Pilots new to drone racing need a ready-built aircraft that they can fly from its own point of view, crash often and repair at the field. The product is an FPV racing quadcopter of the 250 class. The pilot steers by radio and watches live video from the nose. Many will also carry an action camera, whose film should not be spoiled by rotor vibration. Headlights and a tail light let others follow the aircraft.

It is flown outdoors in dry weather from grass or tarmac, and lands hard and sometimes upside down. A broken propeller or arm must be replaceable on its own. Buyers supply their own radio receiver and often own several battery packs, so both must fit as they are. This is an entry-level product: cost matters a great deal. Processes and suppliers are open.

| Item | Target or limit |
|---|---|
| Yearly volume | 30,000 |
| Mass, ready to fly with pack | 525 g |
| Size with propellers | within 370 x 370 x 145 mm |
| Flight time | 10 min a charge |
| Payload | action camera, up to 100 g |
| Full-throttle lift | at least 2.5 times the weight, action camera included |
| Vibration reaching a 40 to 100 g action camera in a hover | at most a fifth |
| Pilot's camera | set by hand from level to 15° up |
| Knock on an arm, the nose or the pilot's lens | 50 N without damage |
| Frontal crash | pack held at 100 g |
| Battery pack | three-cell, 11.1 V, 1,500 mAh, 74 x 33 x 23.5 mm, 125 g, XT60 and JST-XH plugs |
| Receiver | 19 x 26 x 9 mm, two aerials |

# The design

**What the figures ask for**

At 525 g with a 100 g camera, 2.5 times the weight is 15.3 N, or 3.8 N a rotor. Ten minutes on 1.5 Ah allows 9 A on average. The 100 g crash puts about 120 N behind the pack. These three decide the propellers, the motors and the battery bay.

**Propeller size sets the plan**

I take 127 mm propellers on centres 206 mm across and 192 mm fore and aft. That gives 333 x 319 mm over the blades. The tips pass about 4 mm from the nose plate, so 152 mm propellers need centres some 25 mm wider: 231 + 152 = 383 mm, over the limit. Propellers of 102 mm fit easily, but ideal hover power rises with 127/102, or 1.25 times. The estimated 8 A hover becomes 10 A, and the pack is empty in 9 minutes.

**The circuit board is the floor**

The body is a box: a 1.6 mm FR4 board below, a 1.5 mm laminate plate above, 29.5 mm between them. The board carries the pack's current in copper planes to pads at each arm. A separate power board under the pack, over a plain floor, loses on height. Pack, pad, play and tray floor use 26.5 mm, leaving 3 mm; a 1.6 mm board on 2 mm spacers already needs 3.6 mm, so body and arms would have to grow taller and heavier.

A 1.5 mm laminate sheet under the board insulates it from wet grass and stones. The top plate, belly plate and camera deck are phenolic laminate: cheap, insulating and transparent to radio. Carbon laminate would be stiffer, but it costs more and screens the aerials.

**The pack goes inside, at the back**

On the roof, the pack would sit about 25 mm higher, lift the centre of mass by 125/574 x 25 = 5.4 mm, and be exposed in an upside-down landing. At the back, it balances the cameras and nose. It slides in from the rear onto a moulded ABS tray, up to a padded bulkhead. The bay is 35 mm wide and 24.8 mm high under the roof pad, so the pack has 1 mm each side and 1.3 mm above. A strap then draws it up against the pad.

**One arm, used four times**

A one-piece cross of sheet would be simpler, but one broken arm would scrap it. Separate arms in PA6-GF30 also form the landing feet and hold the speed controllers in the propellers' air. In the body, the controllers would lie out of that air.

Each arm is symmetric but for its motor holes, so one mould serves all corners. A 50 N knock straight across the arm makes 4.4 N m at the root screws, 88 mm away, or 183 N on each of four screws in pairs 12 mm apart. Two pegs share this. Just inboard of the motor seat, nothing else ties the two walls over some 15 mm. Each is 2.4 mm thick and 14 mm high there, and bends: 25 N x 7.5 mm / 13.4 mm³ = 14 MPa, against about 100 MPa for moist PA6-GF30.

**Rotors: lift, torque and current**

Direct drive needs no reducer. The bought 2204 motor of 2,300 rpm/V gives 0.00415 N m/A, so the controller's 12 A make 0.05 N m. I estimate 4.6 N a rotor at 11 A, which takes 0.046 N m; thrust tests must confirm it. The motor's lasting rating is 0.04 N m, so full throttle is for bursts.

Of the motor's two 3 x 8 x 3 mm bearings, the lower one takes the thrust, through a clip on the shaft. At the arm's root, 5 N x 88 mm over the 29.5 mm between plates is only 15 N. Diagonal rotors turn the same way, and each nut's thread is handed to tighten as its rotor speeds up.

**Keeping the shake out of the film**

The rotors hover at about 11,000 rpm, or 183 Hz. The action camera rides on a deck held only by four hollow silicone dampers. I estimate 5 N/mm for the set: with the deck's own 3 g, 35 Hz under 100 g and 54 Hz under 40 g. About 4% and 10% of the shake then pass.

**The pilot's camera and the nose**

The camera pivots between the cheeks of a 1 mm aluminium bracket, held by friction. Hung from the roof alone, a 50 N knock 18 mm below it would pry on the two bracket screws with about 80 N each. So each cheek also ends in a foot that stands in a slot of the floor.

The nose is 1.5 mm aluminium 5052-H32, screwed under the floor and leaning back on the roof's front edge. A 50 N knock at a headlight's outer rim bends the section through the lamp hole: 50 N x 9 mm / 5.1 mm³ = 89 MPa, under half of yield. The narrower strips round the lens slot can be stressed more, so the nose still needs a knock test.

**Power and wiring**

Four controllers and the electronics draw up to 49 A, against the pack's 75 A for 10 s and 37 A lasting. Fuses totalling 60 A protect the inlet. The power socket lies on the board with its mouth aft, so the plug can be gripped behind the tail. Each controller's three leads pass through a gate in the arm's root to pads soldered from above. A plug there would add cost and resistance.

The flight controller, pilot's camera, transmitter, headlights, buzzer and speed controllers are bought. The receiver's two aerials stand out of the open flanks, square to each other.

**How 30,000 a year are made**

Arms (120,000), propellers and tray are injection moulded, with draft on their walls. Dampers are moulded in liquid silicone and stripped off a core pin. Nose and bracket are stamped, then bent. The laminate plates are routed flat, with no die to pay for. Nuts are turned in 6061-T6 and anodised.

**Assembly and repair**

1. Press the nuts and standoffs into the board; solder on the power socket, buzzer and tail light.
2. Fit motor and controller to each arm. Set its pegs into board and belly plate, screw it down, and solder its leads.
3. Fit receiver, tray and flight controller while the body is open.
4. Build camera, bracket, transmitter and dampers onto the top plate, lower it, and screw it down.
5. Pull the dampers through the deck; add nose and aerial.
6. Slide in the pack, strap it and plug it in. Test without propellers, then fit them.

A propeller needs only a 10 mm spanner. An arm needs the nose and top plate off, a rear arm the battery tray too, and a soldering iron.

**Check against the brief**

- Volume: processes suit 30,000 a year. Cost isn't shown: parts, tools and assembly must be priced before release.
- Mass: missed. Rotors 60, stators 54, arms 84, controllers 36, board and belly 63, pack 125 and the rest 152 make about 574 g. At least 49 g, and whatever the motor plugs and the speed controllers' protection add, must come off controllers, belly plate and arms, whose thinner walls have to be worked out for 50 N.
- Size: met, 333 x 319 x 128 mm.
- Flight time: to be tested without the action camera; I estimate about 11 min to empty, so 10 min uses 89% of the pack, or 78% at 525 g, and a fifth should stay in it. Missed with 100 g aboard, at about 9 min to empty. With the aircraft at 525 g it would still be 9.8 min, or 7.9 with that fifth left: does the buyer need ten with a camera aboard?
- Payload: the deck has room for it but still needs a strap to hold it, and 100 g moves the balance 8.5 mm forward. The damper heads stand 2.6 mm above the deck, so a 4 mm foam pad comes in the box for a wide camera.
- Lift: 18.4 N / 6.6 N = 2.8 times the weight; to be tested.
- Vibration: 10% at worst by estimate; to be tested.
- Camera tilt: met, 3° down to 20° up. Friction has to be tested.
- Knocks: the arm's walls hold by calculation; a single foot struck sideways, the arm's joint with the top plate, the nose, and the lens with its pivots are to be tested.
- Frontal crash: I estimate 28 MPa in the tray against ABS's 40; to be tested. In a rearward crash only the strap holds the pack, so its grip has to be worked out, or a rear stop added.
- Pack: met, 74 x 33 x 23.5 mm in a space of 84 x 35 x 24.8 mm, with a socket for the XT60 plug and a holster for the JST-XH.
- Lights: two 3 W headlights and a tail light are fitted; how far off others can see them is to be tested.
- Receiver: its size is met, with upright pins or end pins. Its lead has one signal wire, which must carry all channels; the buyer has to say whether these receivers can do that, or a lead with more wires is needed. Only 7 mm lie between it and the flight controller, and a plug in its end is 14 mm long and 8 mm high. On 8 mm standoffs the flight controller would sit 1.5 mm below the plug's top; on 12 mm ones it clears the plug by 2.5 mm. The tray grips aerials in 2.8 mm tubes, so two tubes come in the box for bare ones. The buyer has to take off the nose, top plate and battery tray to fit the receiver, since the aerials are clamped under the tray.
- Single repairs: met for a propeller, missed for an arm at the field. An arm can be replaced on its own, but the soldering makes that a bench job more than a field repair. Plugs in the motor's three wires must let the controller stay soldered to the board; whether they fit has to be worked out.

Other points stay open. The speed controllers hang about 4 mm below the arm walls, where stones can strike them, so deeper walls or a guard must be worked out. Nothing cuts off at low voltage, since that would stop a rotor in the air; the pilot gets a warning on screen. A pack drained flat can burn when recharged, so a buzzer on the board also sounds under 10.5 V, after landing too; its loudness outdoors has to be tested. Pulling the plug is the only isolation. The rotors turn close to that hand, so their stop by radio and on a lost link must be tested. Phenolic is brittle, so the top plate needs crash tests. The feet need drop tests too, and so does the aerial, which hits the ground first upside down.

The model that follows still lacks the weight savings and motor plugs, the speed controllers' protection from stones, the action camera's strap and foam pad, and the spare aerial tubes; I won't release it without them.

design.py (build123d, millimetres) builds the pieces and their assembly, and ends with product, the parts list, where each made piece names the folder of its shop programs. Its other words: bodies: what moves as one, the first standing still; joins: how the copies of a body hold; joints: a tree, each at 0 in the pose drawn; holds_by: the pair that keeps a setting, or hand, or load; stops: copies that meet at the end of a range; cables: drawn only; order: each copy with the way it comes from, and how far; show: about six seconds of the product at work; in_place: wound, tied or threaded where it sits; yearly: how many are made in a year; spec: the ratings, loads, sizes and flows of such a product; drives: what moves each axis; tools: tool points with their payload; balances: it walks, flies, swims or balances. Part 1 of 2:

FILE: design.py
"""FPV racing quadcopter of the 250 class. The nose points to -y; the aircraft's left side is +x."""
import math

from build123d import *


# ---- Rotor pattern
MOTOR_X, MOTOR_Y, SEAT_Z = 103, 96, 23
SWEEP = 30  # arms, from the cross axis
CANT = 3  # motors lean inward along their arms
CORNERS = {"front left": (1, -1), "front right": (-1, -1), "rear right": (-1, 1), "rear left": (1, 1)}
CLOCKWISE = ("front left", "rear right")  # seen from above
PROP_ANGLES = {"front left": -128, "front right": -55, "rear right": -124, "rear left": -55}

# ---- Levels of the body
FLOOR_Z, BOARD_T, BELLY_T = 13.5, 1.6, 1.5
ROOF_Z, PLATE_T = 43, 1.5
BOARD_Z = FLOOR_Z - BOARD_T
BELLY_Z = BOARD_Z - BELLY_T
TOP_Z = ROOF_Z + PLATE_T
M2_CLEAR, M25_CLEAR, M3_CLEAR, LEAD_IN = 2.2, 2.7, 3.2, 0.3

# ---- Arm: x runs outward and is 0 on the motor's axis
DRAFT = 0.75
ARM_HALF, ARM_ROOT, ROOT_CHAMFER = 11.4, -92, 2.5
FLARE = 1  # the walls spread toward the feet, which clear the heads of the motor's screws
ROOT_PAD_END, ROOT_PAD_T, PAD_CHAMFER = -82, 2.5, 1
ROOT_ROOF_SLOPE = 40  # the root's core falls away under the pad's edge, and leaves a full wall
PEG_X, PEG_Y, PEG_D, PEG_L, PEG_BOSS, PEG_HOLE = -79, 6.4, 2.95, 2.8, 3.6, 3  # two pegs locate the arm in board and belly plate
POST_X, POST_Y, POST_R = -88, 6, 3.6
INSERT_D, INSERT_L, POST_CORE = 3.5, 4, 2.8
ARM_TOP = [(ROOT_PAD_END + 0.2, 40.4), (-71, 35.8), (-58, 31.2), (-55, 32.8), (-53, 32.6), (-40, 28.4), (-33, 25.2), (-29, 25), (-26, 25.6)]
ARM_BOTTOM = [(5.8, 18), (2.1, 0.7), (1.2, 0), (-1.6, 0), (-2.5, 0.7), (-6.3, 7.3), (-32, 12), (-40, FLOOR_Z)]
WALL_FOOT, WALL_END = -13, 6.8  # where the walls' top edges meet and leave the seat
FACETS = [  # outline, depth of its rim, depth of its floor, width of its bevel
    ([(-89, 2), (-23, 2), (-62, 33.5), (-89, 20)], 0, 1.1, 2.2),
    ([(-86, 8), (-48, 8), (-66, 26.5), (-86, 16)], 1.1, 1.8, 1.6),
    ([(-60, -4), (14, -4), (14, 21.5), (-4, 21.5), (-60, 2)], 0, 0.8, 2.8),
    ([(-38, -3), (10, -3), (10, 16), (2, 16), (-38, 2.5)], 0.8, 1.1, 2)]
CHEVRONS = FACETS[:2]  # the walls are folded here: these show inside too
ARM_WALL, RIB_T, RIBS = 1.9, 1.6, (-54, -26)
WEB_Z, WEB_T, CHANNEL_HALF = 16.4, 1.6, 7.7  # floor of the arm, over the speed controller
CELL_END, SHUT_OFF = -15.4, 4  # the outer cell's end leans beyond its draft, since the mould's halves shut on it
WIRE_GATE_Z, GATE_LEAD_IN = 19, 0.5  # opening between the posts
SEAT_D, SEAT_UNDER_D, SEAT_T, SEAT_RIM, SEAT_GRIP, SEAT_RELIEF = 28, 26.4, 4, 1.2, 3, 8
MOUNT_TURN = 40  # the 16 x 19 cross of a 22 mm motor, turned so that all four heads lie between the feet
MOTOR_HOLES = [(d / 2 * math.cos(math.radians(MOUNT_TURN + 90 * k)), d / 2 * math.sin(math.radians(MOUNT_TURN + 90 * k))) for k, d in enumerate((19, 16, 19, 16))]
MOTOR_HOLE_D, HEAD_POCKET = 3.5, (6, 5.8)

# ---- Motor 2204: z is 0 on its seat
MOTOR_D, BASE_H, BASE_FLOOR, BASE_WINDOW = 26.8, 6.3, 3, 7.5
TUBE_D, TUBE_TOP = 9.5, 13.2
BEARING_D, BEARING_W, BEARING_RACE, BEARING_ZS = 8, 3, 4.6, (2, TUBE_TOP - 3)  # 3 x 8 x 3
SHAFT_D, SHAFT_Z, SHAFT_TOP, CLIP_GROOVE, CLIP_T = 3, 0.6, 16.5, 2.3, 0.6
STATOR_D, STACK, STACK_Z, TEETH = 22, 4, 7.6, 12
POLES, AIR_GAP, RING_Z, RING_H, RING_T = 14, 0.25, 6.6, 6, 0.8
CAP_Z, CAP_H, CAP_VENTS = RING_Z + RING_H, 3, 5
SLEEVE_AT, SLEEVE_SLOPE, SLEEVE_L, SLEEVE_H, PHASE_D = (-13.4, 0, 2.9), 33, 7, 2.8, 1.5  # shrink sleeve on the three leads
PROP_Z, STUD_D, STUD_L, STUD_THREAD, STUD_PITCH = 17, 5, 12, 7.5, 0.8  # M5

# ---- Propeller 5 x 3 inch
PROP_PITCH, HUB_D, HUB_H, HUB_BORE, BLADE_SLOPE = 76, 10, 6, 5.1, 0.36
BLADE = [  # radius, leading edge, trailing edge, height of the leading edge, thickness
    (3, 3.4, -3, 4.7, 2), (8, 4.6, -3.8, 5.4, 2), (14, 5.8, -5, 6.1, 1.8), (22, 6.6, -6.4, 6.7, 1.6), (32, 6.6, -7.2, 7.1, 1.5),
    (42, 5.8, -7, 7.2, 1.3), (51, 4.7, -6.2, 7.3, 1.2), (58, 3.6, -5.2, 7.4, 1.2), (61.5, 3, -3.9, 7.5, 1.1), (63.4, 2.5, -1.4, 7.5, 1.1)]
AEROFOIL = [  # share of the chord from the nose, of the thickness, and of the camber
    (0, 0, 0), (0.02, 0.39, 0.1), (0.08, 0.72, 0.36), (0.18, 0.94, 0.7), (0.35, 1, 0.98), (0.55, 0.95, 0.94), (0.78, 0.78, 0.6), (0.94, 0.62, 0.18)]
CAMBER, TRAILING_EDGE = 0.035, 0.5  # of the chord; the least land that the mould fills
NUT_AF, NUT_CORNER_D, NUT_HEX_H, NUT_H = 10, 10.8, 2.4, 12
NUT_DOME_D, NUT_TIP_R, NUT_FLANK_R = 9, 3, 22
NUT_DRILL, NUT_DRILL_DEPTH, NUT_THREAD = 4.2, 9.5, 8.3  # a bottoming tap leaves 7.1 of full thread for the stud's 6

# ---- Plates. Outlines are lists of corners (x, y, radius); those of symmetric shapes give the +x half
TOP_FRONT = -95.7
TOP_OUTLINE = [(18, TOP_FRONT, 1.5), (19, -86, 5), (25, -81, 5), (25, -66, 3), (37.8, -45.6, 0.8), (26, -38.6, 4), (26, 38.6, 4), (37.8, 45.6, 0.8), (26, 66, 2), (16, 55.5, 3)]
TOP_CAMERA_WINDOW = [(9, -84, 1.5), (9, -63, 1.1), (4.3, -63, 1.1), (4.3, -78, 1.1), (2, -78, 0.5), (1.5, -76, 1.1)]
TOP_VENT = [(3, 2, 2), (9.5, 13, 1.1), (2.5, 9.5, 2)]
STRAP_Y, STRAP_W, STRAP_T = 40.5, 16, 1.2
SLOT_X, TOP_SLOTS = 17.4, [(STRAP_Y, (3, STRAP_W + 1, 1.4)), (17, (4, 22, 1.5))]
BRACKET_SCREWS = [(x, -91) for x in (-11, 11)]
VTX_SCREWS = [(x, -53) for x in (-11.5, 11.5)]
ANTENNA_Y, SMA_HOLE = -15, 6.5  # SMA socket, 1/4-36
FLOOR_FRONT, FLOOR_REAR = -101.8, 88
FLOOR_SIDE = [(22, -92, 18), (33.5, -86.5, 1), (38.5, -77, 2), (41.5, -49, 3), (27, -38, 5), (27, 38, 5), (41.5, 49, 3), (38.5, 77, 2), (37, FLOOR_REAR, 2)]
TONGUE_X, TONGUE_W, TONGUE_L = 3.7, 3, 4  # two tongues carry the tail light, one for each pole
TONGUE = [(TONGUE_X + side * TONGUE_W / 2, FLOOR_REAR + out * TONGUE_L, 0.6) for side, out in ((1, 0), (1, 1), (-1, 1), (-1, 0))]
BOARD_OUTLINE = [(15.5, FLOOR_FRONT, 1), *FLOOR_SIDE, *TONGUE]
BELLY_OUTLINE = [(8.2, -103.2, 0.6), (8.2, -92.8, 1.2), (21, -92.8, 1), *FLOOR_SIDE[1:]]
PIN_POCKET, TAB_POCKET, POCKET_DEPTH = 5.5, 3.6, 1  # blind, under the power socket's joints

# ---- Camera deck
DECK_Y, DECK_Z, DAMPER_X, DAMPER_Y = -57, 51, 19.5, 17.5
DECK_QUARTER = [(22.3, 12, 4), (26.3, 19, 4.5), (19, 24.8, 4.5), (8, 14, 3)]
DECK_WINDOW, DECK_HOLE = [(16.7, -11.5, 1.1), (16.7, 11.5, 1.1), (3, 0, 1.1)], 3
DAMPER_D, DAMPER_NECK, DAMPER_HEAD, DAMPER_HEAD_H = 9.3, 7, 8.6, 2.2
# A hollow bulb in silicone of 30 Shore A, whose shoulders flex: the four give 5 N/mm, which is 35 Hz with 100 g against the rotors' 183 Hz
DAMPER_WALL, DAMPER_LAND, DAMPER_SHOULDER, DAMPER_R = 0.6, 0.2, 0.4, 0.8
PULL_TAIL_D, PULL_TAIL_L, PULL_TAIL_STUB = 2, 12, 0.4  # it draws the head through the deck, and is snipped off

# ---- Nose plate: y runs up its face, which leans back against the top plate's front edge
NOSE_LEAN, NOSE_Y, NOSE_T, NOSE_BEND_R, NOSE_BEND_Y = 14, -105.5, 1.5, 1.5, 2.8
NOSE_HALF, NOSE_TAB_IN, NOSE_TAB_L = 15.7, 8.9, 8.5  # two tabs bent back under the floor
NOSE_RELIEF = 1.3  # slit beside each tab
NOSE_SIDE = [(18, 8.5, 20), (23.3, 14.8, 0.8), (27, 14.8, 1.5), (28, 16.5, 0.6), (36, 19.5, 10.5), (36, 39.9, 10.5), (20.5, 38, 8), (14, 34.3, 14), (5.5, 33.9, 6), (0, 36, 9)]
EYE_X, EYE_Y, EYE_HOLE = 24.8, 26.7, 10.2
LENS_SLOT_W, LENS_SLOT = 19.4, (5.6, 28.1)
NOSE_WINDOW = [(7.6, 26.5, 0.6), (13.9, 26.5, 0.5), (14.6, 20.3, 9), (20, 16.6, 0.5), (11.3, 11.6, 0.6), (11.3, 22.5, 8)]
NOSE_MOUTH = [(0, -0.7, 8), (7.1, 4.4, 0.6), (6.1, 5.4, 0.6), (0, 3.3, 14)]
NOSE_SCREWS = [(x, -97.3) for x in (-12.3, 12.3)]
BROACH_D, BROACH_H, BROACH_SHANK = 5.6, 1.5, 1.5  # broaching nuts in the floor
LAMP_D, LAMP_TIP_D, LAMP_H, LAMP_LENS_D = 18, 12.8, 4, 10.6
LAMP_STEM, LAMP_PITCH, LAMP_STEM_L, LAMP_NUT_AF, LAMP_NUT_H = 10, 0.75, 9, 12, 2  # M10 x 0.75

# ---- Camera and its bracket
PIVOT_Y, PIVOT_Z, CAMERA_TILT, TILT_RANGE = -79, 25, 10, (-13, 10)
CAMERA_W, CAMERA_H, CAMERA_L = 32, 20, 10
LENS_D, LENS_FRONT, LENS_BARREL = 13.5, 29, 12  # M12 x 0.5 lens
BRACKET_T, BRACKET_R, BRACKET_WEB = 1, 1, (-95.5, -85.5)
FOOT_W, FOOT_SLOT = 8, (1.6, 8.3, 0.5)  # each cheek stands in a slot of the floor, which shares a knock on the lens with the top plate
BRACKET_CHEEK = [(BRACKET_WEB[1], 37, 2), (PIVOT_Y + FOOT_W / 2, PIVOT_Z + 3, 3), (PIVOT_Y + FOOT_W / 2, BOARD_Z, 0.8), (PIVOT_Y - FOOT_W / 2, BOARD_Z, 0.8),
                 (PIVOT_Y - FOOT_W / 2, PIVOT_Z - 6, 6), (BRACKET_WEB[0], 37, 3)]
CAMERA_BOSS, CHEEK_PLAY, WAVE_T, CLINCH_HOLE = 0.4, 0.05, 0.5, 4.2  # the pivot screws draw the cheeks onto the camera's bosses
CAMERA_HALF = CAMERA_W / 2 + CAMERA_BOSS
BRACKET_HALF = CAMERA_HALF + CHEEK_PLAY
CAMERA_PIN_X, CAMERA_PIN_D, CAMERA_PINS = 13.3, 1.5, {-1: (0.3, 4.7), 1: (0.1, 2.4, 4.7)}  # joints on the face of its board

# ---- Electronics and battery
FC_Y, FC_SIZE, FC_PITCH, FC_POST = -19, 36, 30.5, 12  # the 30.5 mm square of flight controllers; a plug in the receiver's end passes beneath
VTX_Z, VTX_W, VTX_ENDS = 37.5, 29, (-58, -9)
RX_Y, RX_SIZE, TAPE_T, TAPE_SIZE, PAD_R = -57, (19, 26, 9), 1, (17, 24), 3
RX_PLUG_Y, RX_PLUG_L, RX_PITCH, RX_WELL, RX_BEND = -51, 14, 2.54, (8, 2.8, 6), 3.2  # a three-pole servo plug stands upright in the receiver's top
WHIP_AT, WHIP_TURN, WHIP_D, WHIP_ENDS = (21.5, 6.5), 45, 2.8, (-5, 45)  # the receiver's two aerials, square to each other in the open flanks
ESC_X, ESC_SIZE = -45, (25, 14, 7)
BATTERY_Y, BATTERY_SIZE = 43, (33, 74, 23.5)
PAD_Y, PAD_T, PAD_SIZE, STOP_PAD_T, STOP_PAD_SIZE = 35, 0.5, (28, 40), 2, (30, 20)
BATTERY_Z = ROOF_Z - PAD_T - BATTERY_SIZE[2]
BATTERY_FRONT, BATTERY_REAR = (BATTERY_Y + s * BATTERY_SIZE[1] / 2 for s in (-1, 1))
# XT60PW socket, lying on the floor with its mouth aft: the plug stands free behind the tail, well under the rotors
XT60_AT, XT60_SIZE, XT60_ENDS, XT60_PINS, XT60_TABS = (-27.3, 76), (15.5, 8.4), (-1.85, 16.35), 7.2, (13.5, 6)
XT60_HOLE, XT60_SLOT, XT60_ENTRY, XT60_GRIP, PIN_END = 2.7, (1.7, 0.6), 7.5, 14, 0.7  # the pins are clipped to PIN_END under the board
XH_SIZE, XH_PITCH = (4.8, 10.8, 7.5), 2.5  # JST-XH balance plug, four poles
BUZZER_AT, BUZZER_SIZE = (31.5, 80.5), (9, 9, 5)  # on the open floor behind the rear left arm
TAIL_SIZE, TAIL_R, TAIL_T, TAIL_SLOT = (36, 7.4), 2, 1.2, (5.4, 1.9)
BOARD_MID = BOARD_Z + BOARD_T / 2
ESC_PAD_X, ESC_PAD_PITCH = -101.5, 3.3  # on the floor's top face, on the axis of each arm
SOCKET_FC, SOCKET_VIDEO, SOCKET_LAMP = (22.5, FC_Y), (-22.5, -29), (23.5, -83)

# ---- Battery tray: floor, guides and front stop of the bay
TRAY_DRAFT, TRAY_T, TRAY_WALL, BULKHEAD_T, BAY_SIDE_PLAY, BAY_PLAY = 0.5, 1.2, 1.5, 2, 1, 1.3
TRAY_Z = BATTERY_Z - BAY_PLAY  # the strap lifts the pack from here against its pad
TRAY_UNDER = TRAY_Z - TRAY_T
BAY_HALF, BAY_FRONT, BAY_REAR = BATTERY_SIZE[0] / 2 + BAY_SIDE_PLAY, BATTERY_FRONT - STOP_PAD_T, 90
WAIST_HALF, WAIST_ENDS = 17, (30, 63.5)  # between the rear arms' roots
CURB_H, BULKHEAD_GAP, RAMP = 5.5, 0.3, (4, 0.5)
GUTTER_W, GUTTER_T = STRAP_W + 2, 1  # the open strap lies in it, flush with the floor
TRAY_SCREWS = [(x, y) for x in (-20.4, 20.4) for y in (25, 67.5)]
BOSS_D, BOSS_H, BOSS_PILOT, SPIGOT_D, SPIGOT_L, SPIGOT_HOLE, TRAY_SCREW_CLEAR = 5.4, 8, 1.7, 3.8, 1.3, 4, 2.4
TRAY_FEET, TRAY_FOOT = [(x, y) for x in (-14.5, 14.5) for y in (BAY_FRONT - BULKHEAD_T / 2, 86)], (8, TRAY_T)  # under the bulkhead and at the mouth
WING_HALF, TUNNEL_L, TUNNEL_GAP, TRAY_GRIP = 26.5, 8, 0.5, 0.08  # tunnels and holster are tight by TRAY_GRIP; the tunnels' legs end above the board
HOLSTER_AT = (BAY_HALF + TRAY_WALL + XH_SIZE[0] / 2, 79)  # stows the balance plug

# ---- Antenna: z is 0 on the top plate
SMA_THREAD, SMA_AF, SMA_TOP, SMA_NUT_H, PLUG_Z, PLUG_H = 6.35, 7.9, 9.5, 1.8, 5, 8
COAX_D, BOOT_D, BOOT_TOP = 3.1, 3.9, 23
CAP_NECK_Z, CAP_DISH_Z, CAP_SEAM_Z, CAP_TOP_Z, CAP_D, CAP_WALL = 58, 67, 71, 83, 38.4, 0.9

UP = (Align.CENTER, Align.CENTER, Align.MIN)
DOWN = (Align.CENTER, Align.CENTER, Align.MAX)


def tan(degrees):
    return math.tan(math.radians(degrees))


def flipped(corners):
    return [(-x, y, r) for x, y, r in reversed(corners)]


def both_sides(half):
    return half + flipped([c for c in half if c[0]])


def around(corners):
    return zip(corners[-1:] + corners, corners, corners[1:] + corners[:1])


def sense(corners):
    """1 if the corners run anticlockwise, else -1."""
    return math.copysign(1, sum(a[0] * b[1] - b[0] * a[1] for _, a, b in around(corners)))


def turns(corners):
    """Start, middle and end of the arc at each corner."""
    arcs = []
    for before, (x, y, radius), after in around(corners):
        tip = Vector(x, y)
        a, b = (Vector(*before[:2]) - tip).normalized(), (Vector(*after[:2]) - tip).normalized()
        half = math.radians(a.get_angle(b)) / 2
        reach = radius / math.tan(half)
        arcs.append((tip + a * reach, tip + (a + b).normalized() * (radius / math.sin(half) - radius), tip + b * reach))
    return arcs


def rounded(corners):
    """The face inside a list of corners (x, y, radius)."""
    ends = turns(corners)
    arcs = [Edge.make_three_point_arc(*turn) for turn, corner in zip(ends, corners) if corner[2]]
    face = Face(Wire(arcs + [Edge.make_line(one[2], two[0]) for _, one, two in around(ends)]))
    return face if face.normal_at().Z > 0 else -face


def grown(corners, by):
    """The same outline, moved outward all round."""
    moved, hand = [], sense(corners)
    for before, (x, y, radius), after in around(corners):
        a, b = (Vector(x, y) - Vector(*before[:2])).normalized(), (Vector(*after[:2]) - Vector(x, y)).normalized()
        out = Vector(a.Y + b.Y, -a.X - b.X) * (hand * by / (1 + a.dot(b)))
        moved.append((x + out.X, y + out.Y, radius and radius + by * math.copysign(1, a.cross(b).Z * hand)))
    return moved


def oblong(width, length, radius, place=Location()):
    return [(*tuple((place * Pos(sx * width / 2, sy * length / 2)).position)[:2], radius) for sx, sy in CORNERS.values()]


def drafted(corners, z0, z1, lean, far=None):
    """A prism on a plan at z0 that grows by lean degrees on its way to z1, where it may have another plan, far."""
    plans = (corners, z0), (grown(far or corners, abs(z1 - z0) * tan(lean)), z1)
    return Solid.make_loft([rounded(plan).moved(Pos(0, 0, z)).outer_wire() for plan, z in plans], ruled=True)


def arm_place(corner):
    sx, sy = CORNERS[corner]
    return Location((sx * MOTOR_X, sy * MOTOR_Y, 0), (0, 0, math.degrees(math.atan2(sy * tan(SWEEP), sx))))


SEAT = Pos(0, 0, SEAT_Z) * Rot(0, -CANT, 0)
POSTS = [(POST_X, y) for y in (-POST_Y, POST_Y)]
PEGS = [(PEG_X, y) for y in (-PEG_Y, PEG_Y)]
ARM_SCREWS, ARM_PEGS = ([tuple((arm_place(c) * Pos(*p)).position)[:2] for c in CORNERS for p in places] for places in (POSTS, PEGS))
FOOT_SLOTS = [oblong(*FOOT_SLOT, Pos(s * (BRACKET_HALF + BRACKET_T / 2), PIVOT_Y)) for s in (-1, 1)]
POWER_PINS = [(XT60_AT[0] + s * XT60_PINS / 2, XT60_AT[1]) for s in (-1, 1)]  # minus, plus
POWER_TABS = [(XT60_AT[0] + s * XT60_TABS[0] / 2, XT60_AT[1] + XT60_TABS[1]) for s in (-1, 1)]
WHIPS = [Pos(s * WHIP_AT[0], WHIP_AT[1], FLOOR_Z + WHIP_D / 2) * Rot(0, 0, s * WHIP_TURN - 90) for s in (1, -1)]
DAMPERS = [(sx * DAMPER_X, DECK_Y + sy * DAMPER_Y) for sx, sy in CORNERS.values()]
FC_SCREWS = [(sx * FC_PITCH / 2, FC_Y + sy * FC_PITCH / 2) for sx, sy in CORNERS.values()]
NOSE_Z = BOARD_Z + NOSE_BEND_R - NOSE_BEND_Y * math.cos(math.radians(NOSE_LEAN)) + (NOSE_BEND_R + NOSE_T) * math.sin(math.radians(NOSE_LEAN))
NOSE = Plane((0, NOSE_Y, NOSE_Z), x_dir=(-1, 0, 0), z_dir=(0, 1, -tan(NOSE_LEAN))).location
NOSE_TAB_ROOT = (NOSE * Pos(0, NOSE_BEND_Y, NOSE_BEND_R + NOSE_T)).position.Y


# ---------------------------------------------------------------- arm
def seat_level(x):
    return SEAT_Z + x * tan(CANT)


def arm_ridge():
    """The arm's top edge from root to tip, which is also the mould's parting line."""
    return [(ARM_ROOT - 1, ROOF_Z), (ROOT_PAD_END, ROOF_Z), *ARM_TOP, (WALL_FOOT, seat_level(WALL_FOOT)), (WALL_END, seat_level(WALL_END))]


def across(half):
    """A plan that is symmetric about the arm's axis, from its +y half."""
    return half + [(x, -y, r) for x, y, r in reversed(half)]


def flared(half):
    """The same, spreading with the walls."""
    return across([(x, y + (x - ARM_ROOT) * tan(FLARE), r) for x, y, r in half])


def facet(outline, rim, floor, bevel, side):
    """A shallow bevelled recess in one of the arm's walls."""
    def edge(inset, depth):
        corners = grown([(x, z, 0) for x, z in outline], -inset)
        return Wire.make_polygon([(x, side * (ARM_HALF + (x - ARM_ROOT) * tan(FLARE) - (ROOF_Z - z) * tan(DRAFT) - depth), z) for x, z, _ in corners])
    return Solid.make_loft([edge(0, rim), edge(bevel, floor)], ruled=True)


def arm_upper_rooms():
    """The three cells between the walls and the posts' upper holes, all open upward."""
    low = WEB_Z + WEB_T
    half = ARM_HALF - ARM_WALL - (ROOF_Z - low) * tan(DRAFT)
    inner = [(ROOT_PAD_END + 2.8, half, 1), (RIBS[0] - RIB_T / 2 - 0.2, half, 1)]
    middle = [(RIBS[0] + RIB_T / 2 + 0.2, half, 1), (RIBS[1] - RIB_T / 2, half, 1)]
    outer, mouth = ([(RIBS[1] + RIB_T / 2, half - 0.5, 1), (CELL_END + rise * tan(SHUT_OFF), half - 0.5, 1)] for rise in (0, ROOF_Z + 1 - low))
    cells = [drafted(flared(cell), low, ROOF_Z + 1, DRAFT, flared(top)) for cell, top in ((inner, inner), (middle, middle), (outer, mouth))]
    for outline, rim, floor, bevel in CHEVRONS:
        cells = [cell.cut(*(facet(outline, rim + ARM_WALL - 0.1, floor + ARM_WALL, bevel, side) for side in (-1, 1))) for cell in cells]
    return cells + [post_hole(x, y, ROOF_Z, -1) for x, y in POSTS]


def post_hole(x, y, z, way):
    """An insert's seat, and the core that runs on from it to the middle of the post."""
    depth, core = INSERT_L + 1, (ROOF_Z - FLOOR_Z) / 2
    plane = Plane((x, y, z), z_dir=(0, 0, way))
    mouth = Solid.make_cone(INSERT_D / 2 + LEAD_IN, INSERT_D / 2, LEAD_IN, plane)
    return Solid.make_cylinder(INSERT_D / 2, depth, plane).fuse(mouth, Solid.make_cone(POST_CORE / 2 + 0.15, POST_CORE / 2, core - depth, plane.offset(depth)))


def make_arm():
    gate = POST_Y - POST_R
    with BuildPart() as arm:
        # two walls with a foot each, drawn as one drafted beam
        with BuildSketch(Plane.XZ):
            Polygon(*reversed(arm_ridge() + ARM_BOTTOM + [(ARM_ROOT - 1, FLOOR_Z)]), align=None)
        extrude(amount=ARM_HALF + 1, both=True)
        plan = [(ARM_ROOT, ARM_HALF - PAD_CHAMFER, 0), (ARM_ROOT + PAD_CHAMFER, ARM_HALF, 0), (WALL_END + 2, ARM_HALF, 0)]
        add(drafted(flared(plan), ROOF_Z, -1, -DRAFT), mode=Mode.INTERSECT)
        corner = [(ARM_ROOT - 1, ARM_HALF - ROOT_CHAMFER - 1, 0), (ARM_ROOT + ROOT_CHAMFER + 1, ARM_HALF + 1, 0), (ARM_ROOT - 1, ARM_HALF + 1, 0)]
        for side in (-1, 1):
            add(drafted([(x, side * y, r) for x, y, r in corner], ROOF_Z - ROOT_PAD_T, FLOOR_Z - 1, DRAFT), mode=Mode.SUBTRACT)
            for recess in FACETS:
                add(facet(*recess, side), mode=Mode.SUBTRACT)
        # the channel underneath, and the way up for the motor's leads
        add(drafted(flared([(ROOT_PAD_END + 0.5, CHANNEL_HALF, 0), (SEAT_D, CHANNEL_HALF, 0)]), WEB_Z, -1, DRAFT), mode=Mode.SUBTRACT)
        add(drafted(flared([(RIBS[1] + RIB_T / 2, CHANNEL_HALF - 0.1, 0), (SEAT_D, CHANNEL_HALF - 0.1, 0)]), SEAT_Z + 1, WEB_Z - 1, DRAFT), mode=Mode.SUBTRACT)
        # the root: its core, the wires' gate with a lead-in, and the pegs
        root = [(ARM_ROOT + ARM_WALL, gate, 0.6), (POST_X + POST_R, gate, 2), (POST_X + POST_R, CHANNEL_HALF - 0.15, 0.6), (ROOT_PAD_END + 0.8, CHANNEL_HALF - 0.15, 0)]
        roof = Plane((POST_X + POST_R - 0.3, 0, ROOF_Z - ROOT_PAD_T), z_dir=(tan(ROOT_ROOF_SLOPE), 0, 1))
        add(drafted(across(root), ROOF_Z - ROOT_PAD_T, FLOOR_Z - 1, 0.6).split(roof, Keep.BOTTOM), mode=Mode.SUBTRACT)
        add(drafted(across([(ARM_ROOT - 1, gate + 0.1, 0), (POST_X, gate + 0.1, 0)]), WIRE_GATE_Z, FLOOR_Z - 1, DRAFT), mode=Mode.SUBTRACT)
        add(drafted(across([(ARM_ROOT - 1, gate, 0), (ROOT_PAD_END - 1, gate, 0)]), FLOOR_Z + GATE_LEAD_IN / tan(20) + 1, FLOOR_Z - 1, 20), mode=Mode.SUBTRACT)
        with BuildSketch(Plane.XY.offset(FLOOR_Z)):
            with Locations(PEGS):
                Circle(PEG_BOSS / 2)
        extrude(amount=WEB_Z - FLOOR_Z)
        with Locations([(x, y, FLOOR_Z) for x, y in PEGS]):
            Cylinder(PEG_D / 2, PEG_L, align=DOWN)
        chamfer([edge for edge in arm.edges(Select.LAST) if edge.center().Z < FLOOR_Z - PEG_L + 0.1], 0.5)
        add(arm_upper_rooms(), mode=Mode.SUBTRACT)
        add([post_hole(x, y, FLOOR_Z, 1) for x, y in POSTS], mode=Mode.SUBTRACT)
        # motor seat
        with BuildSketch(Plane(SEAT * Plane.XZ.location)):
            Polygon((0, 0), (0, -SEAT_T), (SEAT_UNDER_D / 2, -SEAT_T), (SEAT_D / 2 - 0.1, -SEAT_RIM), (SEAT_D / 2, 0), align=None)
        revolve(axis=Axis(SEAT.position, Plane(SEAT).z_dir))
        with Locations((0, 0, SEAT_Z + 1)):
            Cone(SEAT_RELIEF / 2 + 0.1, SEAT_RELIEF / 2, SEAT_T + 2, align=DOWN, mode=Mode.SUBTRACT)
        for x, y in MOTOR_HOLES:
            shift = SEAT_GRIP * tan(CANT)
            with Locations((x + shift / 2, y, SEAT_Z - SEAT_GRIP / 2)):
                Cylinder(MOTOR_HOLE_D / 2, SEAT_GRIP + 3, mode=Mode.SUBTRACT)
            with BuildSketch(Plane(SEAT).offset(-SEAT_GRIP)):
                with Locations((x, y)):
                    SlotOverall(*HEAD_POCKET)
            with BuildSketch(Plane(SEAT).offset(-SEAT_T - 0.1)):
                with Locations((x, y)):
                    SlotOverall(HEAD_POCKET[0] + 0.2, HEAD_POCKET[1] + 0.05)
            loft(ruled=True, mode=Mode.SUBTRACT)
    return arm.part


# ---------------------------------------------------------------- propeller and nut
def blade_edges(row, hand):
    """A section's nose and the middle of its trailing edge, as (y, z)."""
    radius, lead, trail, high, _ = row
    slope = min(PROP_PITCH / (2 * math.pi * radius), BLADE_SLOPE)
    return (hand * lead, high), (hand * trail, high - slope * (lead - trail))


def aerofoil(row, hand):
    """Points from the trailing edge over the back, round the nose and along the face."""
    nose, tail = (Vector(*p) for p in blade_edges(row, hand))
    camber = CAMBER * (tail - nose).length
    back, face = ([nose + (tail - nose) * along + Vector(0, camber * bow + side * row[4] * full / 2) for along, full, bow in AEROFOIL] + [tail + Vector(0, side * TRAILING_EDGE / 2)]
                  for side in (1, -1))
    return back[::-1] + face[1:]


def make_propeller(hand):
    """hand is 1 for the one that turns anticlockwise, seen from above."""
    steps = [math.sqrt(along) for along, _, _ in AEROFOIL] + [1]
    steps = [-step for step in steps[:0:-1]] + steps
    with BuildPart() as blade:
        for row in BLADE:
            points = aerofoil(row, hand)
            with BuildSketch(Plane.YZ.offset(row[0])):
                with BuildLine():
                    add(Edge.make_spline(points, parameters=steps))
                    Line(points[-1], points[0])
                make_face()
        loft()
    with BuildPart() as propeller:
        with BuildSketch(Plane.XZ):
            Polygon((0, 0), (HUB_D / 2 - 0.06, 0), (HUB_D / 2, HUB_H / 2), (HUB_D / 2 - 0.06, HUB_H), (0, HUB_H), align=None)
        revolve()
        with PolarLocations(0, 2):
            add(blade.part)
        Cylinder(HUB_BORE / 2, HUB_H, align=UP, mode=Mode.SUBTRACT)
        Cone(HUB_BORE / 2 + LEAD_IN, HUB_BORE / 2, LEAD_IN, align=UP, mode=Mode.SUBTRACT)
    return propeller.part


def make_propeller_ccw():
    return make_propeller(1)


def make_propeller_cw():
    return make_propeller(-1)


def nut_dome():
    """Foot, flank and tip of the bullet as points (radius, z): the flank runs into the tip's sphere."""
    centre = NUT_H - NUT_TIP_R
    rise = 0.4 * NUT_TIP_R
    return (NUT_DOME_D / 2, NUT_HEX_H), (math.sqrt(NUT_TIP_R**2 - rise**2), centre + rise), (0, NUT_H)


def make_bullet_nut():
    foot, shoulder, tip = nut_dome()
    with BuildPart() as nut:
        with BuildSketch(Plane.XZ):
            with BuildLine():
                Polyline(tip, (0, 0), (NUT_CORNER_D / 2, 0), (NUT_CORNER_D / 2, NUT_HEX_H), foot)
                RadiusArc(foot, shoulder, -NUT_FLANK_R)
                RadiusArc(shoulder, tip, -NUT_TIP_R)
            make_face()
        revolve()
        with BuildSketch():
            RegularPolygon(NUT_AF / 2, 6, major_radius=False)
        extrude(amount=NUT_H, mode=Mode.INTERSECT)
        with BuildSketch(Plane.XZ):  # M5 on the motor's stud
            Polygon((0, 0), (STUD_D / 2 + LEAD_IN, 0), (STUD_D / 2, LEAD_IN), (STUD_D / 2, NUT_THREAD), (NUT_DRILL / 2, NUT_THREAD), (NUT_DRILL / 2, NUT_DRILL_DEPTH),
                    (0, NUT_DRILL_DEPTH + NUT_DRILL / 2 / tan(59)), align=None)
        revolve(mode=Mode.SUBTRACT)
    return nut.part


# ---------------------------------------------------------------- plates and boards
def make_plate(outline, windows, holes, thickness, pockets=None):
    with BuildPart() as plate:
        with BuildSketch():
            add(rounded(outline))
            for window in windows:
                add(rounded(window), mode=Mode.SUBTRACT)
        extrude(amount=thickness)
        for d, places in holes.items():
            with Locations(places):
                Hole(d / 2)
        for d, places in (pockets or {}).items():
            with Locations([(x, y, thickness) for x, y in places]):
                Cylinder(d / 2, POCKET_DEPTH, align=DOWN, mode=Mode.SUBTRACT)
    return plate.part


def top_plate_plan():
    slots = [oblong(*size, Pos(sx * SLOT_X, y)) for sx in (-1, 1) for y, size in TOP_SLOTS]
    holes = {M25_CLEAR: ARM_SCREWS + BRACKET_SCREWS + VTX_SCREWS, DAMPER_NECK: DAMPERS, SMA_HOLE: [(0, ANTENNA_Y)]}
    return both_sides(TOP_OUTLINE), [both_sides(TOP_CAMERA_WINDOW), both_sides(TOP_VENT), *slots], holes, PLATE_T


def camera_deck_plan():
    half = [(x, -y, r) for x, y, r in reversed(DECK_QUARTER)] + DECK_QUARTER
    holes = {DECK_HOLE: [(0, 0)], DAMPER_NECK: [(x, y - DECK_Y) for x, y in DAMPERS]}
    return both_sides(half), [DECK_WINDOW, flipped(DECK_WINDOW)], holes, PLATE_T


def belly_plate_plan():
    """It insulates the board's whole underside: only screws and pegs pass through it."""
    holes = {TRAY_SCREW_CLEAR: TRAY_SCREWS, M25_CLEAR: ARM_SCREWS, PEG_HOLE: ARM_PEGS}
    return both_sides(BELLY_OUTLINE), [], holes, BELLY_T, {PIN_POCKET: POWER_PINS, TAB_POCKET: POWER_TABS}


def make_top_plate():
    return make_plate(*top_plate_plan())


def make_camera_deck():
    return make_plate(*camera_deck_plan())


def make_belly_plate():
    return make_plate(*belly_plate_plan())


def make_main_board():
    with BuildPart() as board:
        with BuildSketch():
            add(rounded(both_sides(BOARD_OUTLINE)))
            add([rounded(slot) for slot in FOOT_SLOTS], mode=Mode.SUBTRACT)
            with Locations(POWER_TABS):
                SlotOverall(*XT60_SLOT, rotation=90, mode=Mode.SUBTRACT)
        extrude(amount=BOARD_T)
        for places, d in ((ARM_SCREWS, M25_CLEAR), (ARM_PEGS, PEG_HOLE), (NOSE_SCREWS + FC_SCREWS, CLINCH_HOLE), (TRAY_SCREWS, SPIGOT_HOLE), (POWER_PINS, XT60_HOLE)):
            with Locations(places):
                Hole(d / 2)
    return board.part


def make_tail_light():
    with BuildPart() as board:
        with BuildSketch():
            RectangleRounded(*TAIL_SIZE, TAIL_R)
            with Locations((-TONGUE_X, 0), (TONGUE_X, 0)):  # plated slots
                SlotOverall(*TAIL_SLOT, mode=Mode.SUBTRACT)
        extrude(amount=TAIL_T)
    return board.part


def make_stop_pad():
    with BuildPart() as pad:
        with BuildSketch():
            RectangleRounded(*STOP_PAD_SIZE, PAD_R)
        extrude(amount=STOP_PAD_T)
    return pad.part


def make_battery_pad():
    with BuildPart() as pad:
        with BuildSketch():
            RectangleRounded(*PAD_SIZE, PAD_R)
        extrude(amount=PAD_T)
    return pad.part


def make_receiver_pad():
    with BuildPart() as pad:
        with BuildSketch():
            RectangleRounded(*TAPE_SIZE, PAD_R)
        extrude(amount=TAPE_T)
    return pad.part


def damper_profile():
    """Half the damper's section as two lines from the foot up, outside and inside; z is 0 on the top plate."""
    neck, head, body, deck = DAMPER_NECK / 2, DAMPER_HEAD / 2, DAMPER_D / 2, DECK_Z - TOP_Z
    bore, nub = neck - DAMPER_WALL, PULL_TAIL_D / 2
    foot, top = -PLATE_T - DAMPER_HEAD_H, deck + PLATE_T + DAMPER_HEAD_H

    def bulb(*lower):
        return [*lower, *((r, deck - z, radius) for r, z, radius in reversed(lower))]

    outside = [(neck - 0.1, foot, 0), (head, -PLATE_T - 0.5, 0), (head, -PLATE_T, 0), (neck, -PLATE_T, 0),
               *bulb((neck, 0, 0), (neck + DAMPER_LAND, 0, 0), (body, DAMPER_SHOULDER, DAMPER_R)),
               (neck, deck + PLATE_T, 0), (head, deck + PLATE_T, 0), (head, top - 0.7, 1.6), (nub, top, 0), (nub, top + PULL_TAIL_STUB, 0), (0, top + PULL_TAIL_STUB, 0)]
    inside = [(bore, foot, 0), *bulb((bore, DAMPER_WALL, 0.3), (body - DAMPER_WALL, DAMPER_WALL + DAMPER_SHOULDER, 0.3)), (bore, top - 1.2, 1), (0, top - 0.8, 0)]
    return outside, inside


def make_damper():
    outside, inside = damper_profile()
    with BuildPart() as damper:
        with BuildSketch(Plane.XZ):
            add(rounded(outside + inside[::-1]))
        revolve()
    return damper.part


# ---------------------------------------------------------------- battery tray
def tray_ramp():
    """What the lead-in takes off the floor's rear edge."""
    length, drop = RAMP
    corners = [(BAY_REAR - length, TRAY_Z), (BAY_REAR + length, TRAY_Z - 2 * drop), (BAY_REAR + length, TRAY_Z)]
    return Solid.extrude(Face(Wire.make_polygon([(-BAY_HALF, y, z) for y, z in corners])), (2 * BAY_HALF, 0, 0))


def make_battery_tray():
    side, front, curb = BAY_HALF + TRAY_WALL, BAY_FRONT - BULKHEAD_T, TRAY_Z + CURB_H
    tunnel = (WHIP_D - TRAY_GRIP) / 2
    with BuildPart() as tray:
        # floor, bulkhead and side walls; the walls fall from the bulkhead as gussets, and stop at the waist
        add(drafted(both_sides([(side, front, 1.5), (side, BAY_REAR, 0.5)]), TRAY_UNDER, ROOF_Z - BULKHEAD_GAP, -TRAY_DRAFT))
        bay = [(BAY_HALF, BAY_FRONT, 0.5), (BAY_HALF, BAY_REAR - RAMP[0], 0), (BAY_HALF + 2 * RAMP[1], BAY_REAR + RAMP[0], 0)]
        add(drafted(both_sides(bay), TRAY_Z, ROOF_Z, TRAY_DRAFT), mode=Mode.SUBTRACT)
        with BuildSketch(Plane.YZ):
            Polygon((BAY_FRONT + 3, ROOF_Z), (WAIST_ENDS[0] - 2, curb), (BAY_REAR + 1, curb), (BAY_REAR + 1, ROOF_Z), align=None)
        extrude(amount=side, both=True, mode=Mode.SUBTRACT)
        waist = [(WAIST_HALF, WAIST_ENDS[0], 0), (side + 1, WAIST_ENDS[0], 0), (side + 1, WAIST_ENDS[1], 0), (WAIST_HALF, WAIST_ENDS[1], 0)]
        add([drafted(plan, TRAY_UNDER, ROOF_Z, TRAY_DRAFT) for plan in (waist, flipped(waist))], mode=Mode.SUBTRACT)
        add(tray_ramp(), mode=Mode.SUBTRACT)
        # the strap's gutter, which also covers the rear speed controllers' joints
        with Locations((0, STRAP_Y, TRAY_UNDER)):
            Box(2 * WAIST_HALF, GUTTER_W + 2 * TRAY_T, GUTTER_T, align=DOWN)
            Box(2 * side, GUTTER_W, CURB_H, align=UP, mode=Mode.SUBTRACT)
        # screw bosses with spigots, and four feet
        for x, y in TRAY_SCREWS:
            with BuildSketch(Plane.XZ.offset(-y)):
                with Locations((x, FLOOR_Z)):
                    Polygon((0, -SPIGOT_L), (SPIGOT_D / 2 - LEAD_IN, -SPIGOT_L), (SPIGOT_D / 2, LEAD_IN - SPIGOT_L), (SPIGOT_D / 2, 0), (BOSS_D / 2 - 0.1, 0),
                            (BOSS_D / 2, TRAY_UNDER - FLOOR_Z), (BOSS_D / 2 - 0.1, BOSS_H), (0, BOSS_H), align=None)
            revolve(axis=Axis((x, y, 0), (0, 0, 1)))
            with Locations((x, y, FLOOR_Z - SPIGOT_L)):
                Cone(BOSS_PILOT / 2 + 0.1, BOSS_PILOT / 2, BOSS_H + SPIGOT_L, align=UP, mode=Mode.SUBTRACT)
        add([drafted(oblong(*TRAY_FOOT, 0, Pos(x, y)), TRAY_UNDER, FLOOR_Z, -TRAY_DRAFT) for x, y in TRAY_FEET])
        # under a wing of the floor, a tunnel clamps each aerial against the main board
        add(drafted(both_sides([(WING_HALF, front, 1.5), (WING_HALF, WHIP_AT[1], 1.5), (BAY_HALF, WHIP_AT[1] + WING_HALF - BAY_HALF, 0)]), TRAY_UNDER, TRAY_Z, -TRAY_DRAFT))
        for place in WHIPS:
            add(drafted(oblong(TUNNEL_L, WHIP_D + 2 * TRAY_T, 0.5, place), TRAY_UNDER, FLOOR_Z + TUNNEL_GAP, -TRAY_DRAFT))
            with BuildSketch(Plane(place * Plane.YZ.location)):
                Circle(tunnel)
                Polygon((-tunnel, 0), (-tunnel - 0.1, -tunnel), (tunnel + 0.1, -tunnel), (tunnel, 0), align=None)
            extrude(amount=TUNNEL_L, both=True, mode=Mode.SUBTRACT)
        # the balance plug's holster
        add(drafted(oblong(XH_SIZE[0] + 2 * TRAY_T, XH_SIZE[1] + 2 * TRAY_T, 1.2, Pos(*HOLSTER_AT)), TRAY_UNDER, curb - 1, -TRAY_DRAFT))
        seat = oblong(XH_SIZE[0] - TRAY_GRIP, XH_SIZE[1] + 0.2, 0.3, Pos(*HOLSTER_AT))
        add([drafted(seat, TRAY_Z, TRAY_Z + 3, 0), drafted(seat, TRAY_Z + 3, curb + 1, 3)], mode=Mode.SUBTRACT)
    return tray.part


# ---------------------------------------------------------------- nose and camera bracket
def nose_outline(tab_end):
    """The plate's corners, with its two tabs cut off at tab_end."""
    lip, tip = NOSE_TAB_IN - NOSE_RELIEF, 0 if tab_end == NOSE_BEND_Y else 2
    return both_sides([(lip, 0, 0.5), (lip, NOSE_BEND_Y + 0.65, 0.6), (NOSE_TAB_IN, NOSE_BEND_Y + 0.65, 0.6), (NOSE_TAB_IN, tab_end, tip), (NOSE_HALF, tab_end, tip),
                       (NOSE_HALF, NOSE_BEND_Y + 0.3, 0), *NOSE_SIDE])


def nose_mouth():
    return NOSE_MOUTH + flipped(NOSE_MOUTH[1:-1])


def make_nose_plate():
    outer, bend = NOSE_BEND_R + NOSE_T, 90 + NOSE_LEAN
    tab = Plane(NOSE.inverse() * Pos(0, 0, BOARD_Z - NOSE_T))
    root = NOSE_TAB_ROOT
    with BuildPart() as nose:
        with BuildSketch():
            add(rounded(nose_outline(NOSE_BEND_Y)))
            add([rounded(window) for window in (NOSE_WINDOW, flipped(NOSE_WINDOW), nose_mouth())], mode=Mode.SUBTRACT)
            with Locations((0, sum(LENS_SLOT) / 2)):
                SlotOverall(LENS_SLOT[1] - LENS_SLOT[0], LENS_SLOT_W, rotation=90, mode=Mode.SUBTRACT)
            with Locations((-EYE_X, EYE_Y), (EYE_X, EYE_Y)):
                Circle(EYE_HOLE / 2, mode=Mode.SUBTRACT)
        extrude(amount=NOSE_T)
        with BuildSketch(Plane.XZ.offset(-NOSE_BEND_Y)):
            with Locations([(s * (NOSE_HALF + NOSE_TAB_IN) / 2, NOSE_T / 2) for s in (-1, 1)]):
                Rectangle(NOSE_HALF - NOSE_TAB_IN, NOSE_T)
        revolve(axis=Axis((0, NOSE_BEND_Y, outer), (-1, 0, 0)), revolution_arc=bend)
        with BuildSketch(tab):
            leg = [(NOSE_TAB_IN, root, 0), (NOSE_HALF, root, 0), (NOSE_HALF, root + NOSE_TAB_L, 2), (NOSE_TAB_IN, root + NOSE_TAB_L, 2)]
            add([rounded(leg), rounded(flipped(leg))])
            with Locations(NOSE_SCREWS):
                Circle(M25_CLEAR / 2, mode=Mode.SUBTRACT)
        extrude(amount=NOSE_T)
    return nose.part


def make_camera_bracket():
    """z is 0 on the web's top face, under the top plate."""
    outer = BRACKET_R + BRACKET_T
    front, back = BRACKET_WEB
    with BuildPart() as bracket:
        with BuildSketch(Plane.XZ.offset(-back)):
            RectangleRounded(2 * (BRACKET_HALF + BRACKET_T), 4 * outer, outer, align=(Align.CENTER, Align.MAX))
            with Locations((0, -BRACKET_T)):
                RectangleRounded(2 * BRACKET_HALF, 4 * outer, BRACKET_R, align=(Align.CENTER, Align.MAX), mode=Mode.SUBTRACT)
            Rectangle(4 * BRACKET_HALF, outer, align=(Align.CENTER, Align.MAX), mode=Mode.INTERSECT)
        extrude(amount=back - front)
        for x in (BRACKET_HALF, -BRACKET_HALF - BRACKET_T):
            with BuildSketch(Plane.YZ.offset(x)):
                add(rounded([(front, -outer, 0), (back, -outer, 0)] + [(y, z - ROOF_Z, r) for y, z, r in BRACKET_CHEEK]))
                with Locations((PIVOT_Y, PIVOT_Z - ROOF_Z)):
                    Circle(M2_CLEAR / 2, mode=Mode.SUBTRACT)
            extrude(amount=BRACKET_T)
        with Locations(BRACKET_SCREWS):
            Hole(CLINCH_HOLE / 2)
    return bracket.part


# ---------------------------------------------------------------- bought: the motor
def ring(bore, outside, z, height):
    with BuildPart() as part:
        with BuildSketch(Plane.XY.offset(z)):
            Circle(outside / 2)
            Circle(bore / 2, mode=Mode.SUBTRACT)
        extrude(amount=height)
    return part.part


def make_motor_base():
    r, seat, waist = MOTOR_D / 2, BEARING_D / 2, BEARING_D / 2 - 0.7
    low, high = BEARING_ZS[0] + BEARING_W, BEARING_ZS[1]
    with BuildPart() as base:
        with BuildSketch(Plane.XZ):
            Polygon((seat, 0), (r, 0), (r, 1), (r - 0.7, 1.7), (r - 0.2, 2.5), (r - 0.2, BASE_H), (r - 1.2, BASE_H), (r - 1.2, BASE_FLOOR), (TUBE_D / 2 + 0.6, BASE_FLOOR),
                    (TUBE_D / 2 + 0.6, STACK_Z), (TUBE_D / 2, STACK_Z), (TUBE_D / 2, TUBE_TOP), (seat, TUBE_TOP), (seat, high), (waist, high), (waist, low), (seat, low), align=None)
        revolve()
        with PolarLocations(r - 1, 4):
            Box(7, BASE_WINDOW, 2 * (BASE_H - 1.2), mode=Mode.SUBTRACT)
        with Locations(MOTOR_HOLES):
            Cylinder(1.5, BASE_FLOOR, align=UP, mode=Mode.SUBTRACT)
    return base.part


def make_stator():
    with BuildPart() as stator:
        with BuildSketch(Plane.XY.offset(STACK_Z)):
            Circle(STATOR_D / 2)
            Circle(STATOR_D / 2 - 0.7, mode=Mode.SUBTRACT)
            with PolarLocations(STATOR_D / 2, TEETH, 180 / TEETH):
                Rectangle(3, 1.3, mode=Mode.SUBTRACT)
            with PolarLocations(8, TEETH):
                Rectangle(5, 1.5)
            Circle(TUBE_D / 2 + 1.3)
            Circle(TUBE_D / 2, mode=Mode.SUBTRACT)
        extrude(amount=STACK)
    return stator.part


def make_winding():
    with BuildPart() as coil:
        for r, width in ((6.3, 2.9), (9.9, 4.7)):
            with BuildSketch(Plane.YZ.offset(r)):
                RectangleRounded(width, STACK + 2.6, 1.2)
                Rectangle(1.5, STACK, mode=Mode.SUBTRACT)
        outer = [Face(f.outer_wire()) for f in coil.pending_faces]
        loft(outer)
        Box(STATOR_D, 1.5, STACK, mode=Mode.SUBTRACT)
    with BuildPart() as winding:
        with Locations((0, 0, STACK_Z + STACK / 2)), PolarLocations(0, TEETH):
            add(coil.part)
        add(ring(13.4, 15.4, STACK_Z - 1.8, 0.8))  # the links from coil to coil
    return winding.part


def make_lead_sleeve():
    with BuildPart() as sleeve:
        with BuildSketch(Plane.YZ):
            RectangleRounded(BASE_WINDOW, SLEEVE_H, 1.1)
            RectangleRounded(BASE_WINDOW - 0.8, SLEEVE_H - 0.8, 0.7, mode=Mode.SUBTRACT)
        extrude(amount=-SLEEVE_L)
    return sleeve.part

def make_bell():
    r, top = MOTOR_D / 2, CAP_Z + CAP_H
    with BuildPart() as bell:
        with BuildSketch(Plane.XZ):
            Polygon((SHAFT_D / 2, TUBE_TOP), (BEARING_RACE / 2, TUBE_TOP), (BEARING_RACE / 2, TUBE_TOP + 0.8), (r - 1.2, TUBE_TOP + 0.8), (r - 1.2, CAP_Z), (r, CAP_Z), (r, top - 0.5),
                    (r - 0.5, top), (HUB_D / 2 + 1, top), (HUB_D / 2 - 0.3, PROP_Z), (STUD_D / 2, PROP_Z), (STUD_D / 2, PROP_Z + STUD_L - 0.5), (STUD_D / 2 - 0.5, PROP_Z + STUD_L),
                    (0, PROP_Z + STUD_L), (0, SHAFT_TOP), (SHAFT_D / 2, SHAFT_TOP), align=None)
        revolve()
        with BuildSketch(Plane.XY.offset(CAP_Z + 1.2)):
            with PolarLocations(0, CAP_VENTS):
                add(rounded([(5.6, 0.5, 0.8), (r + 1, -3.4, 0), (r + 1, 3.6, 0), (6.5, 4.4, 1.2)]))
        extrude(amount=CAP_H, mode=Mode.SUBTRACT)
    return bell.part


def make_magnet():
    with BuildPart() as magnet:
        with BuildSketch(Plane.XZ):
            with Locations((STATOR_D / 2 + AIR_GAP, STACK_Z - 0.5)):
                Rectangle(MOTOR_D / 2 - RING_T - STATOR_D / 2 - AIR_GAP, STACK + 1, align=Align.MIN)
        revolve(revolution_arc=0.8 * 360 / POLES)
    return magnet.part


def make_motor_shaft():
    with BuildPart() as shaft:
        with Locations((0, 0, SHAFT_Z)):
            Cylinder(SHAFT_D / 2, SHAFT_TOP - SHAFT_Z, align=UP)
        add(ring(CLIP_GROOVE, SHAFT_D + 1, BEARING_ZS[0] - CLIP_T, CLIP_T), mode=Mode.SUBTRACT)
    return shaft.part


def make_shaft_clip():
    with BuildPart() as clip:
        with BuildSketch(Plane.XY.offset(BEARING_ZS[0] - CLIP_T)):
            Circle(BEARING_RACE / 2)
            Circle(CLIP_GROOVE / 2, mode=Mode.SUBTRACT)
            Rectangle(BEARING_RACE, 1.9, align=(Align.MIN, Align.CENTER), mode=Mode.SUBTRACT)
        extrude(amount=CLIP_T)
    return clip.part


# ---------------------------------------------------------------- bought: video, lights, radio, power
def make_camera():
    """The origin is on the tilt axis, and the lens looks along -y."""
    ahead = Plane.XZ
    with BuildPart() as camera:
        with BuildSketch(ahead):
            RectangleRounded(CAMERA_W, CAMERA_H, 2)
        extrude(amount=CAMERA_L / 2, both=True)
        with BuildSketch():
            Polygon((0, 0), (0, 1.5 - LENS_FRONT), (4.2, 1.5 - LENS_FRONT), (LENS_D / 2 - 1.2, -LENS_FRONT), (LENS_D / 2, -LENS_FRONT), (LENS_D / 2, 4 - LENS_FRONT),
                    (LENS_BARREL / 2, 4 - LENS_FRONT), (LENS_BARREL / 2, -15), (7.8, -15), (7.8, -13), (7, -13), (7, 0), align=None)
        revolve(axis=Axis.Y)
        with Locations(Rot(0, 90, 0), Rot(0, -90, 0)):  # a boss at each side, whose cone leads it in between the cheeks
            with Locations((0, 0, CAMERA_W / 2)):
                Cone(4.5, 3.5, CAMERA_BOSS, align=UP)
                Cylinder(1, 10, mode=Mode.SUBTRACT)
        with BuildSketch(ahead.offset(CAMERA_L / 2)):
            with Locations([(side * CAMERA_PIN_X, z) for side, heights in CAMERA_PINS.items() for z in heights]):
                Circle(CAMERA_PIN_D / 2)
        extrude(amount=0.6)
        with Locations((0, CAMERA_L / 2, 5)):  # socket of the three-pin lead
            Box(6, 4, 3, mode=Mode.SUBTRACT)
    return camera.part


def make_dome(d, rim, rise):
    with BuildPart() as dome:
        with BuildSketch(Plane.XZ):
            with BuildLine():
                Polyline((0, rim + rise), (0, 0), (d / 2, 0), (d / 2, rim))
                RadiusArc((d / 2, rim), (0, rim + rise), -(d * d / 4 + rise * rise) / (2 * rise))
            make_face()
        revolve()
    return dome.part


def make_lamp():
    """The origin is under the bezel, and the light leaves along +z."""
    with BuildPart() as lamp:
        with BuildSketch(Plane.XZ):
            Polygon((0, LAMP_H - 1.5), (0, -2), (3.2, -2), (3.2, -LAMP_STEM_L), (LAMP_STEM / 2 - 0.5, -LAMP_STEM_L), (LAMP_STEM / 2, 0.5 - LAMP_STEM_L), (LAMP_STEM / 2, 0), (LAMP_D / 2, 0),
                    (LAMP_D / 2, 1), (LAMP_TIP_D / 2, LAMP_H), (LAMP_TIP_D / 2 - 0.5, LAMP_H), (LAMP_LENS_D / 2, LAMP_H - 0.6), (LAMP_LENS_D / 2, LAMP_H - 1.5), align=None)
        revolve()
    return lamp.part


def make_hexagon(flats, height, bore):
    with BuildPart() as nut:
        with BuildSketch():
            RegularPolygon(flats / 2, 6, major_radius=False)
            Circle(bore / 2, mode=Mode.SUBTRACT)
        extrude(amount=height)
        with BuildSketch(Plane.XZ):
            edge = flats * 0.06
            Polygon((0, 0), (flats / 2 - 0.1, 0), (flats * 0.6, edge), (flats * 0.6, height - edge), (flats / 2 - 0.1, height), (0, height), align=None)
        revolve(mode=Mode.INTERSECT)
    return nut.part


def make_transmitter():
    """z is 0 under its board; two tapped posts reach up to the top plate."""
    front, back = VTX_ENDS
    with BuildPart() as vtx:
        with BuildSketch():
            with Locations((0, (front + back) / 2)):
                RectangleRounded(VTX_W, back - front, 2)
        extrude(amount=BOARD_T)
        with Locations((0, -35, BOARD_T)):  # shield over the radio
            Box(22, 24, 2.6, align=UP)
        with Locations((0, -46, 0)):  # overlay chip
            Box(9, 9, 1.2, align=DOWN)
        with Locations((-10, SOCKET_VIDEO[1], 0), (5, front + 3, 0)):  # sockets for supply and camera
            Box(7, 5, 3, align=DOWN)
        with Locations((VTX_W / 2, -28, 0)):  # channel switches, set from the body's open side
            Box(7, 11, 2.4, align=(Align.MAX, Align.CENTER, Align.MAX))
        with Locations(VTX_SCREWS):
            Cylinder(2.3, ROOF_Z - VTX_Z, align=UP)
            Cylinder(1.25, ROOF_Z - VTX_Z, align=UP, mode=Mode.SUBTRACT)
    return vtx.part


def make_antenna_socket():
    with BuildPart() as socket:
        with Locations((0, 0, -PLATE_T)):
            Box(SMA_AF, SMA_AF, ROOF_Z - VTX_Z - BOARD_T, align=DOWN)
            Cylinder(SMA_THREAD / 2, SMA_TOP + PLATE_T, align=UP)
    return socket.part


def make_antenna_plug():
    with BuildPart() as plug:
        with Locations((0, 0, PLUG_Z + 1)):
            add(make_hexagon(SMA_AF, PLUG_H - 2, COAX_D))
        add(ring(COAX_D, SMA_AF - 0.3, PLUG_Z, PLUG_H))
        Cylinder(SMA_THREAD / 2, SMA_TOP, align=UP, mode=Mode.SUBTRACT)
    return plug.part


def make_antenna_stem():
    with BuildPart() as stem:
        with Locations((0, 0, SMA_TOP)):
            Cylinder(COAX_D / 2, CAP_DISH_Z + 2 - SMA_TOP, align=UP)
        with Locations((0, 0, PLUG_Z + PLUG_H)):
            Cylinder(BOOT_D / 2, BOOT_TOP - PLUG_Z - PLUG_H, align=UP)
    return stem.part


def make_antenna_dish():
    r, stem = CAP_D / 2, COAX_D / 2
    with BuildPart() as dish:
        with BuildSketch(Plane.XZ):
            add(rounded([(stem, CAP_NECK_Z, 0), (3.7, CAP_NECK_Z, 0.5), (4.3, CAP_DISH_Z - 0.6, 3), (r - 1.4, CAP_DISH_Z, 1.5), (r, CAP_SEAM_Z, 0), (r - CAP_WALL, CAP_SEAM_Z, 0),
                         (r - 2.1, CAP_DISH_Z + CAP_WALL, 0.8), (stem, CAP_DISH_Z + CAP_WALL - 0.6, 0)]))
        revolve()
    return dish.part


def make_antenna_dome():
    with BuildPart() as dome:
        for wall, mode in ((0, Mode.ADD), (CAP_WALL, Mode.SUBTRACT)):
            r, top = CAP_D / 2 - wall, CAP_TOP_Z - wall
            with BuildSketch(Plane.XZ):
                add(rounded([(0, CAP_SEAM_Z, 0), (r, CAP_SEAM_Z, 0), (r - 0.2, top - 7.4 + wall * 0.6, 6 - wall), (r - 9.6 + wall * 0.7, top - 0.7, 14 - wall), (0, top, 0)]))
            revolve(mode=mode)
    return dome.part


def make_antenna_lobes():
    with BuildPart() as lobe:
        with BuildSketch(Plane.XY.rotated((35, 0, 0))):
            Polygon((0, 0), (14, 0), (13, 6), (9, 11), (0, 13), align=None)
            Polygon((0.8, 0.8), (13, 0.8), (12.2, 5.7), (8.6, 10.3), (0.8, 12), align=None, mode=Mode.SUBTRACT)
        extrude(amount=0.8)
    with BuildPart() as lobes:
        with Locations((0, 0, CAP_DISH_Z + 2)):
            Cylinder(COAX_D / 2, 2.5, align=UP)
        with Locations((0, 0, CAP_DISH_Z + 2.5)), PolarLocations(0.6, 3):
            add(lobe.part)
    return lobes.part
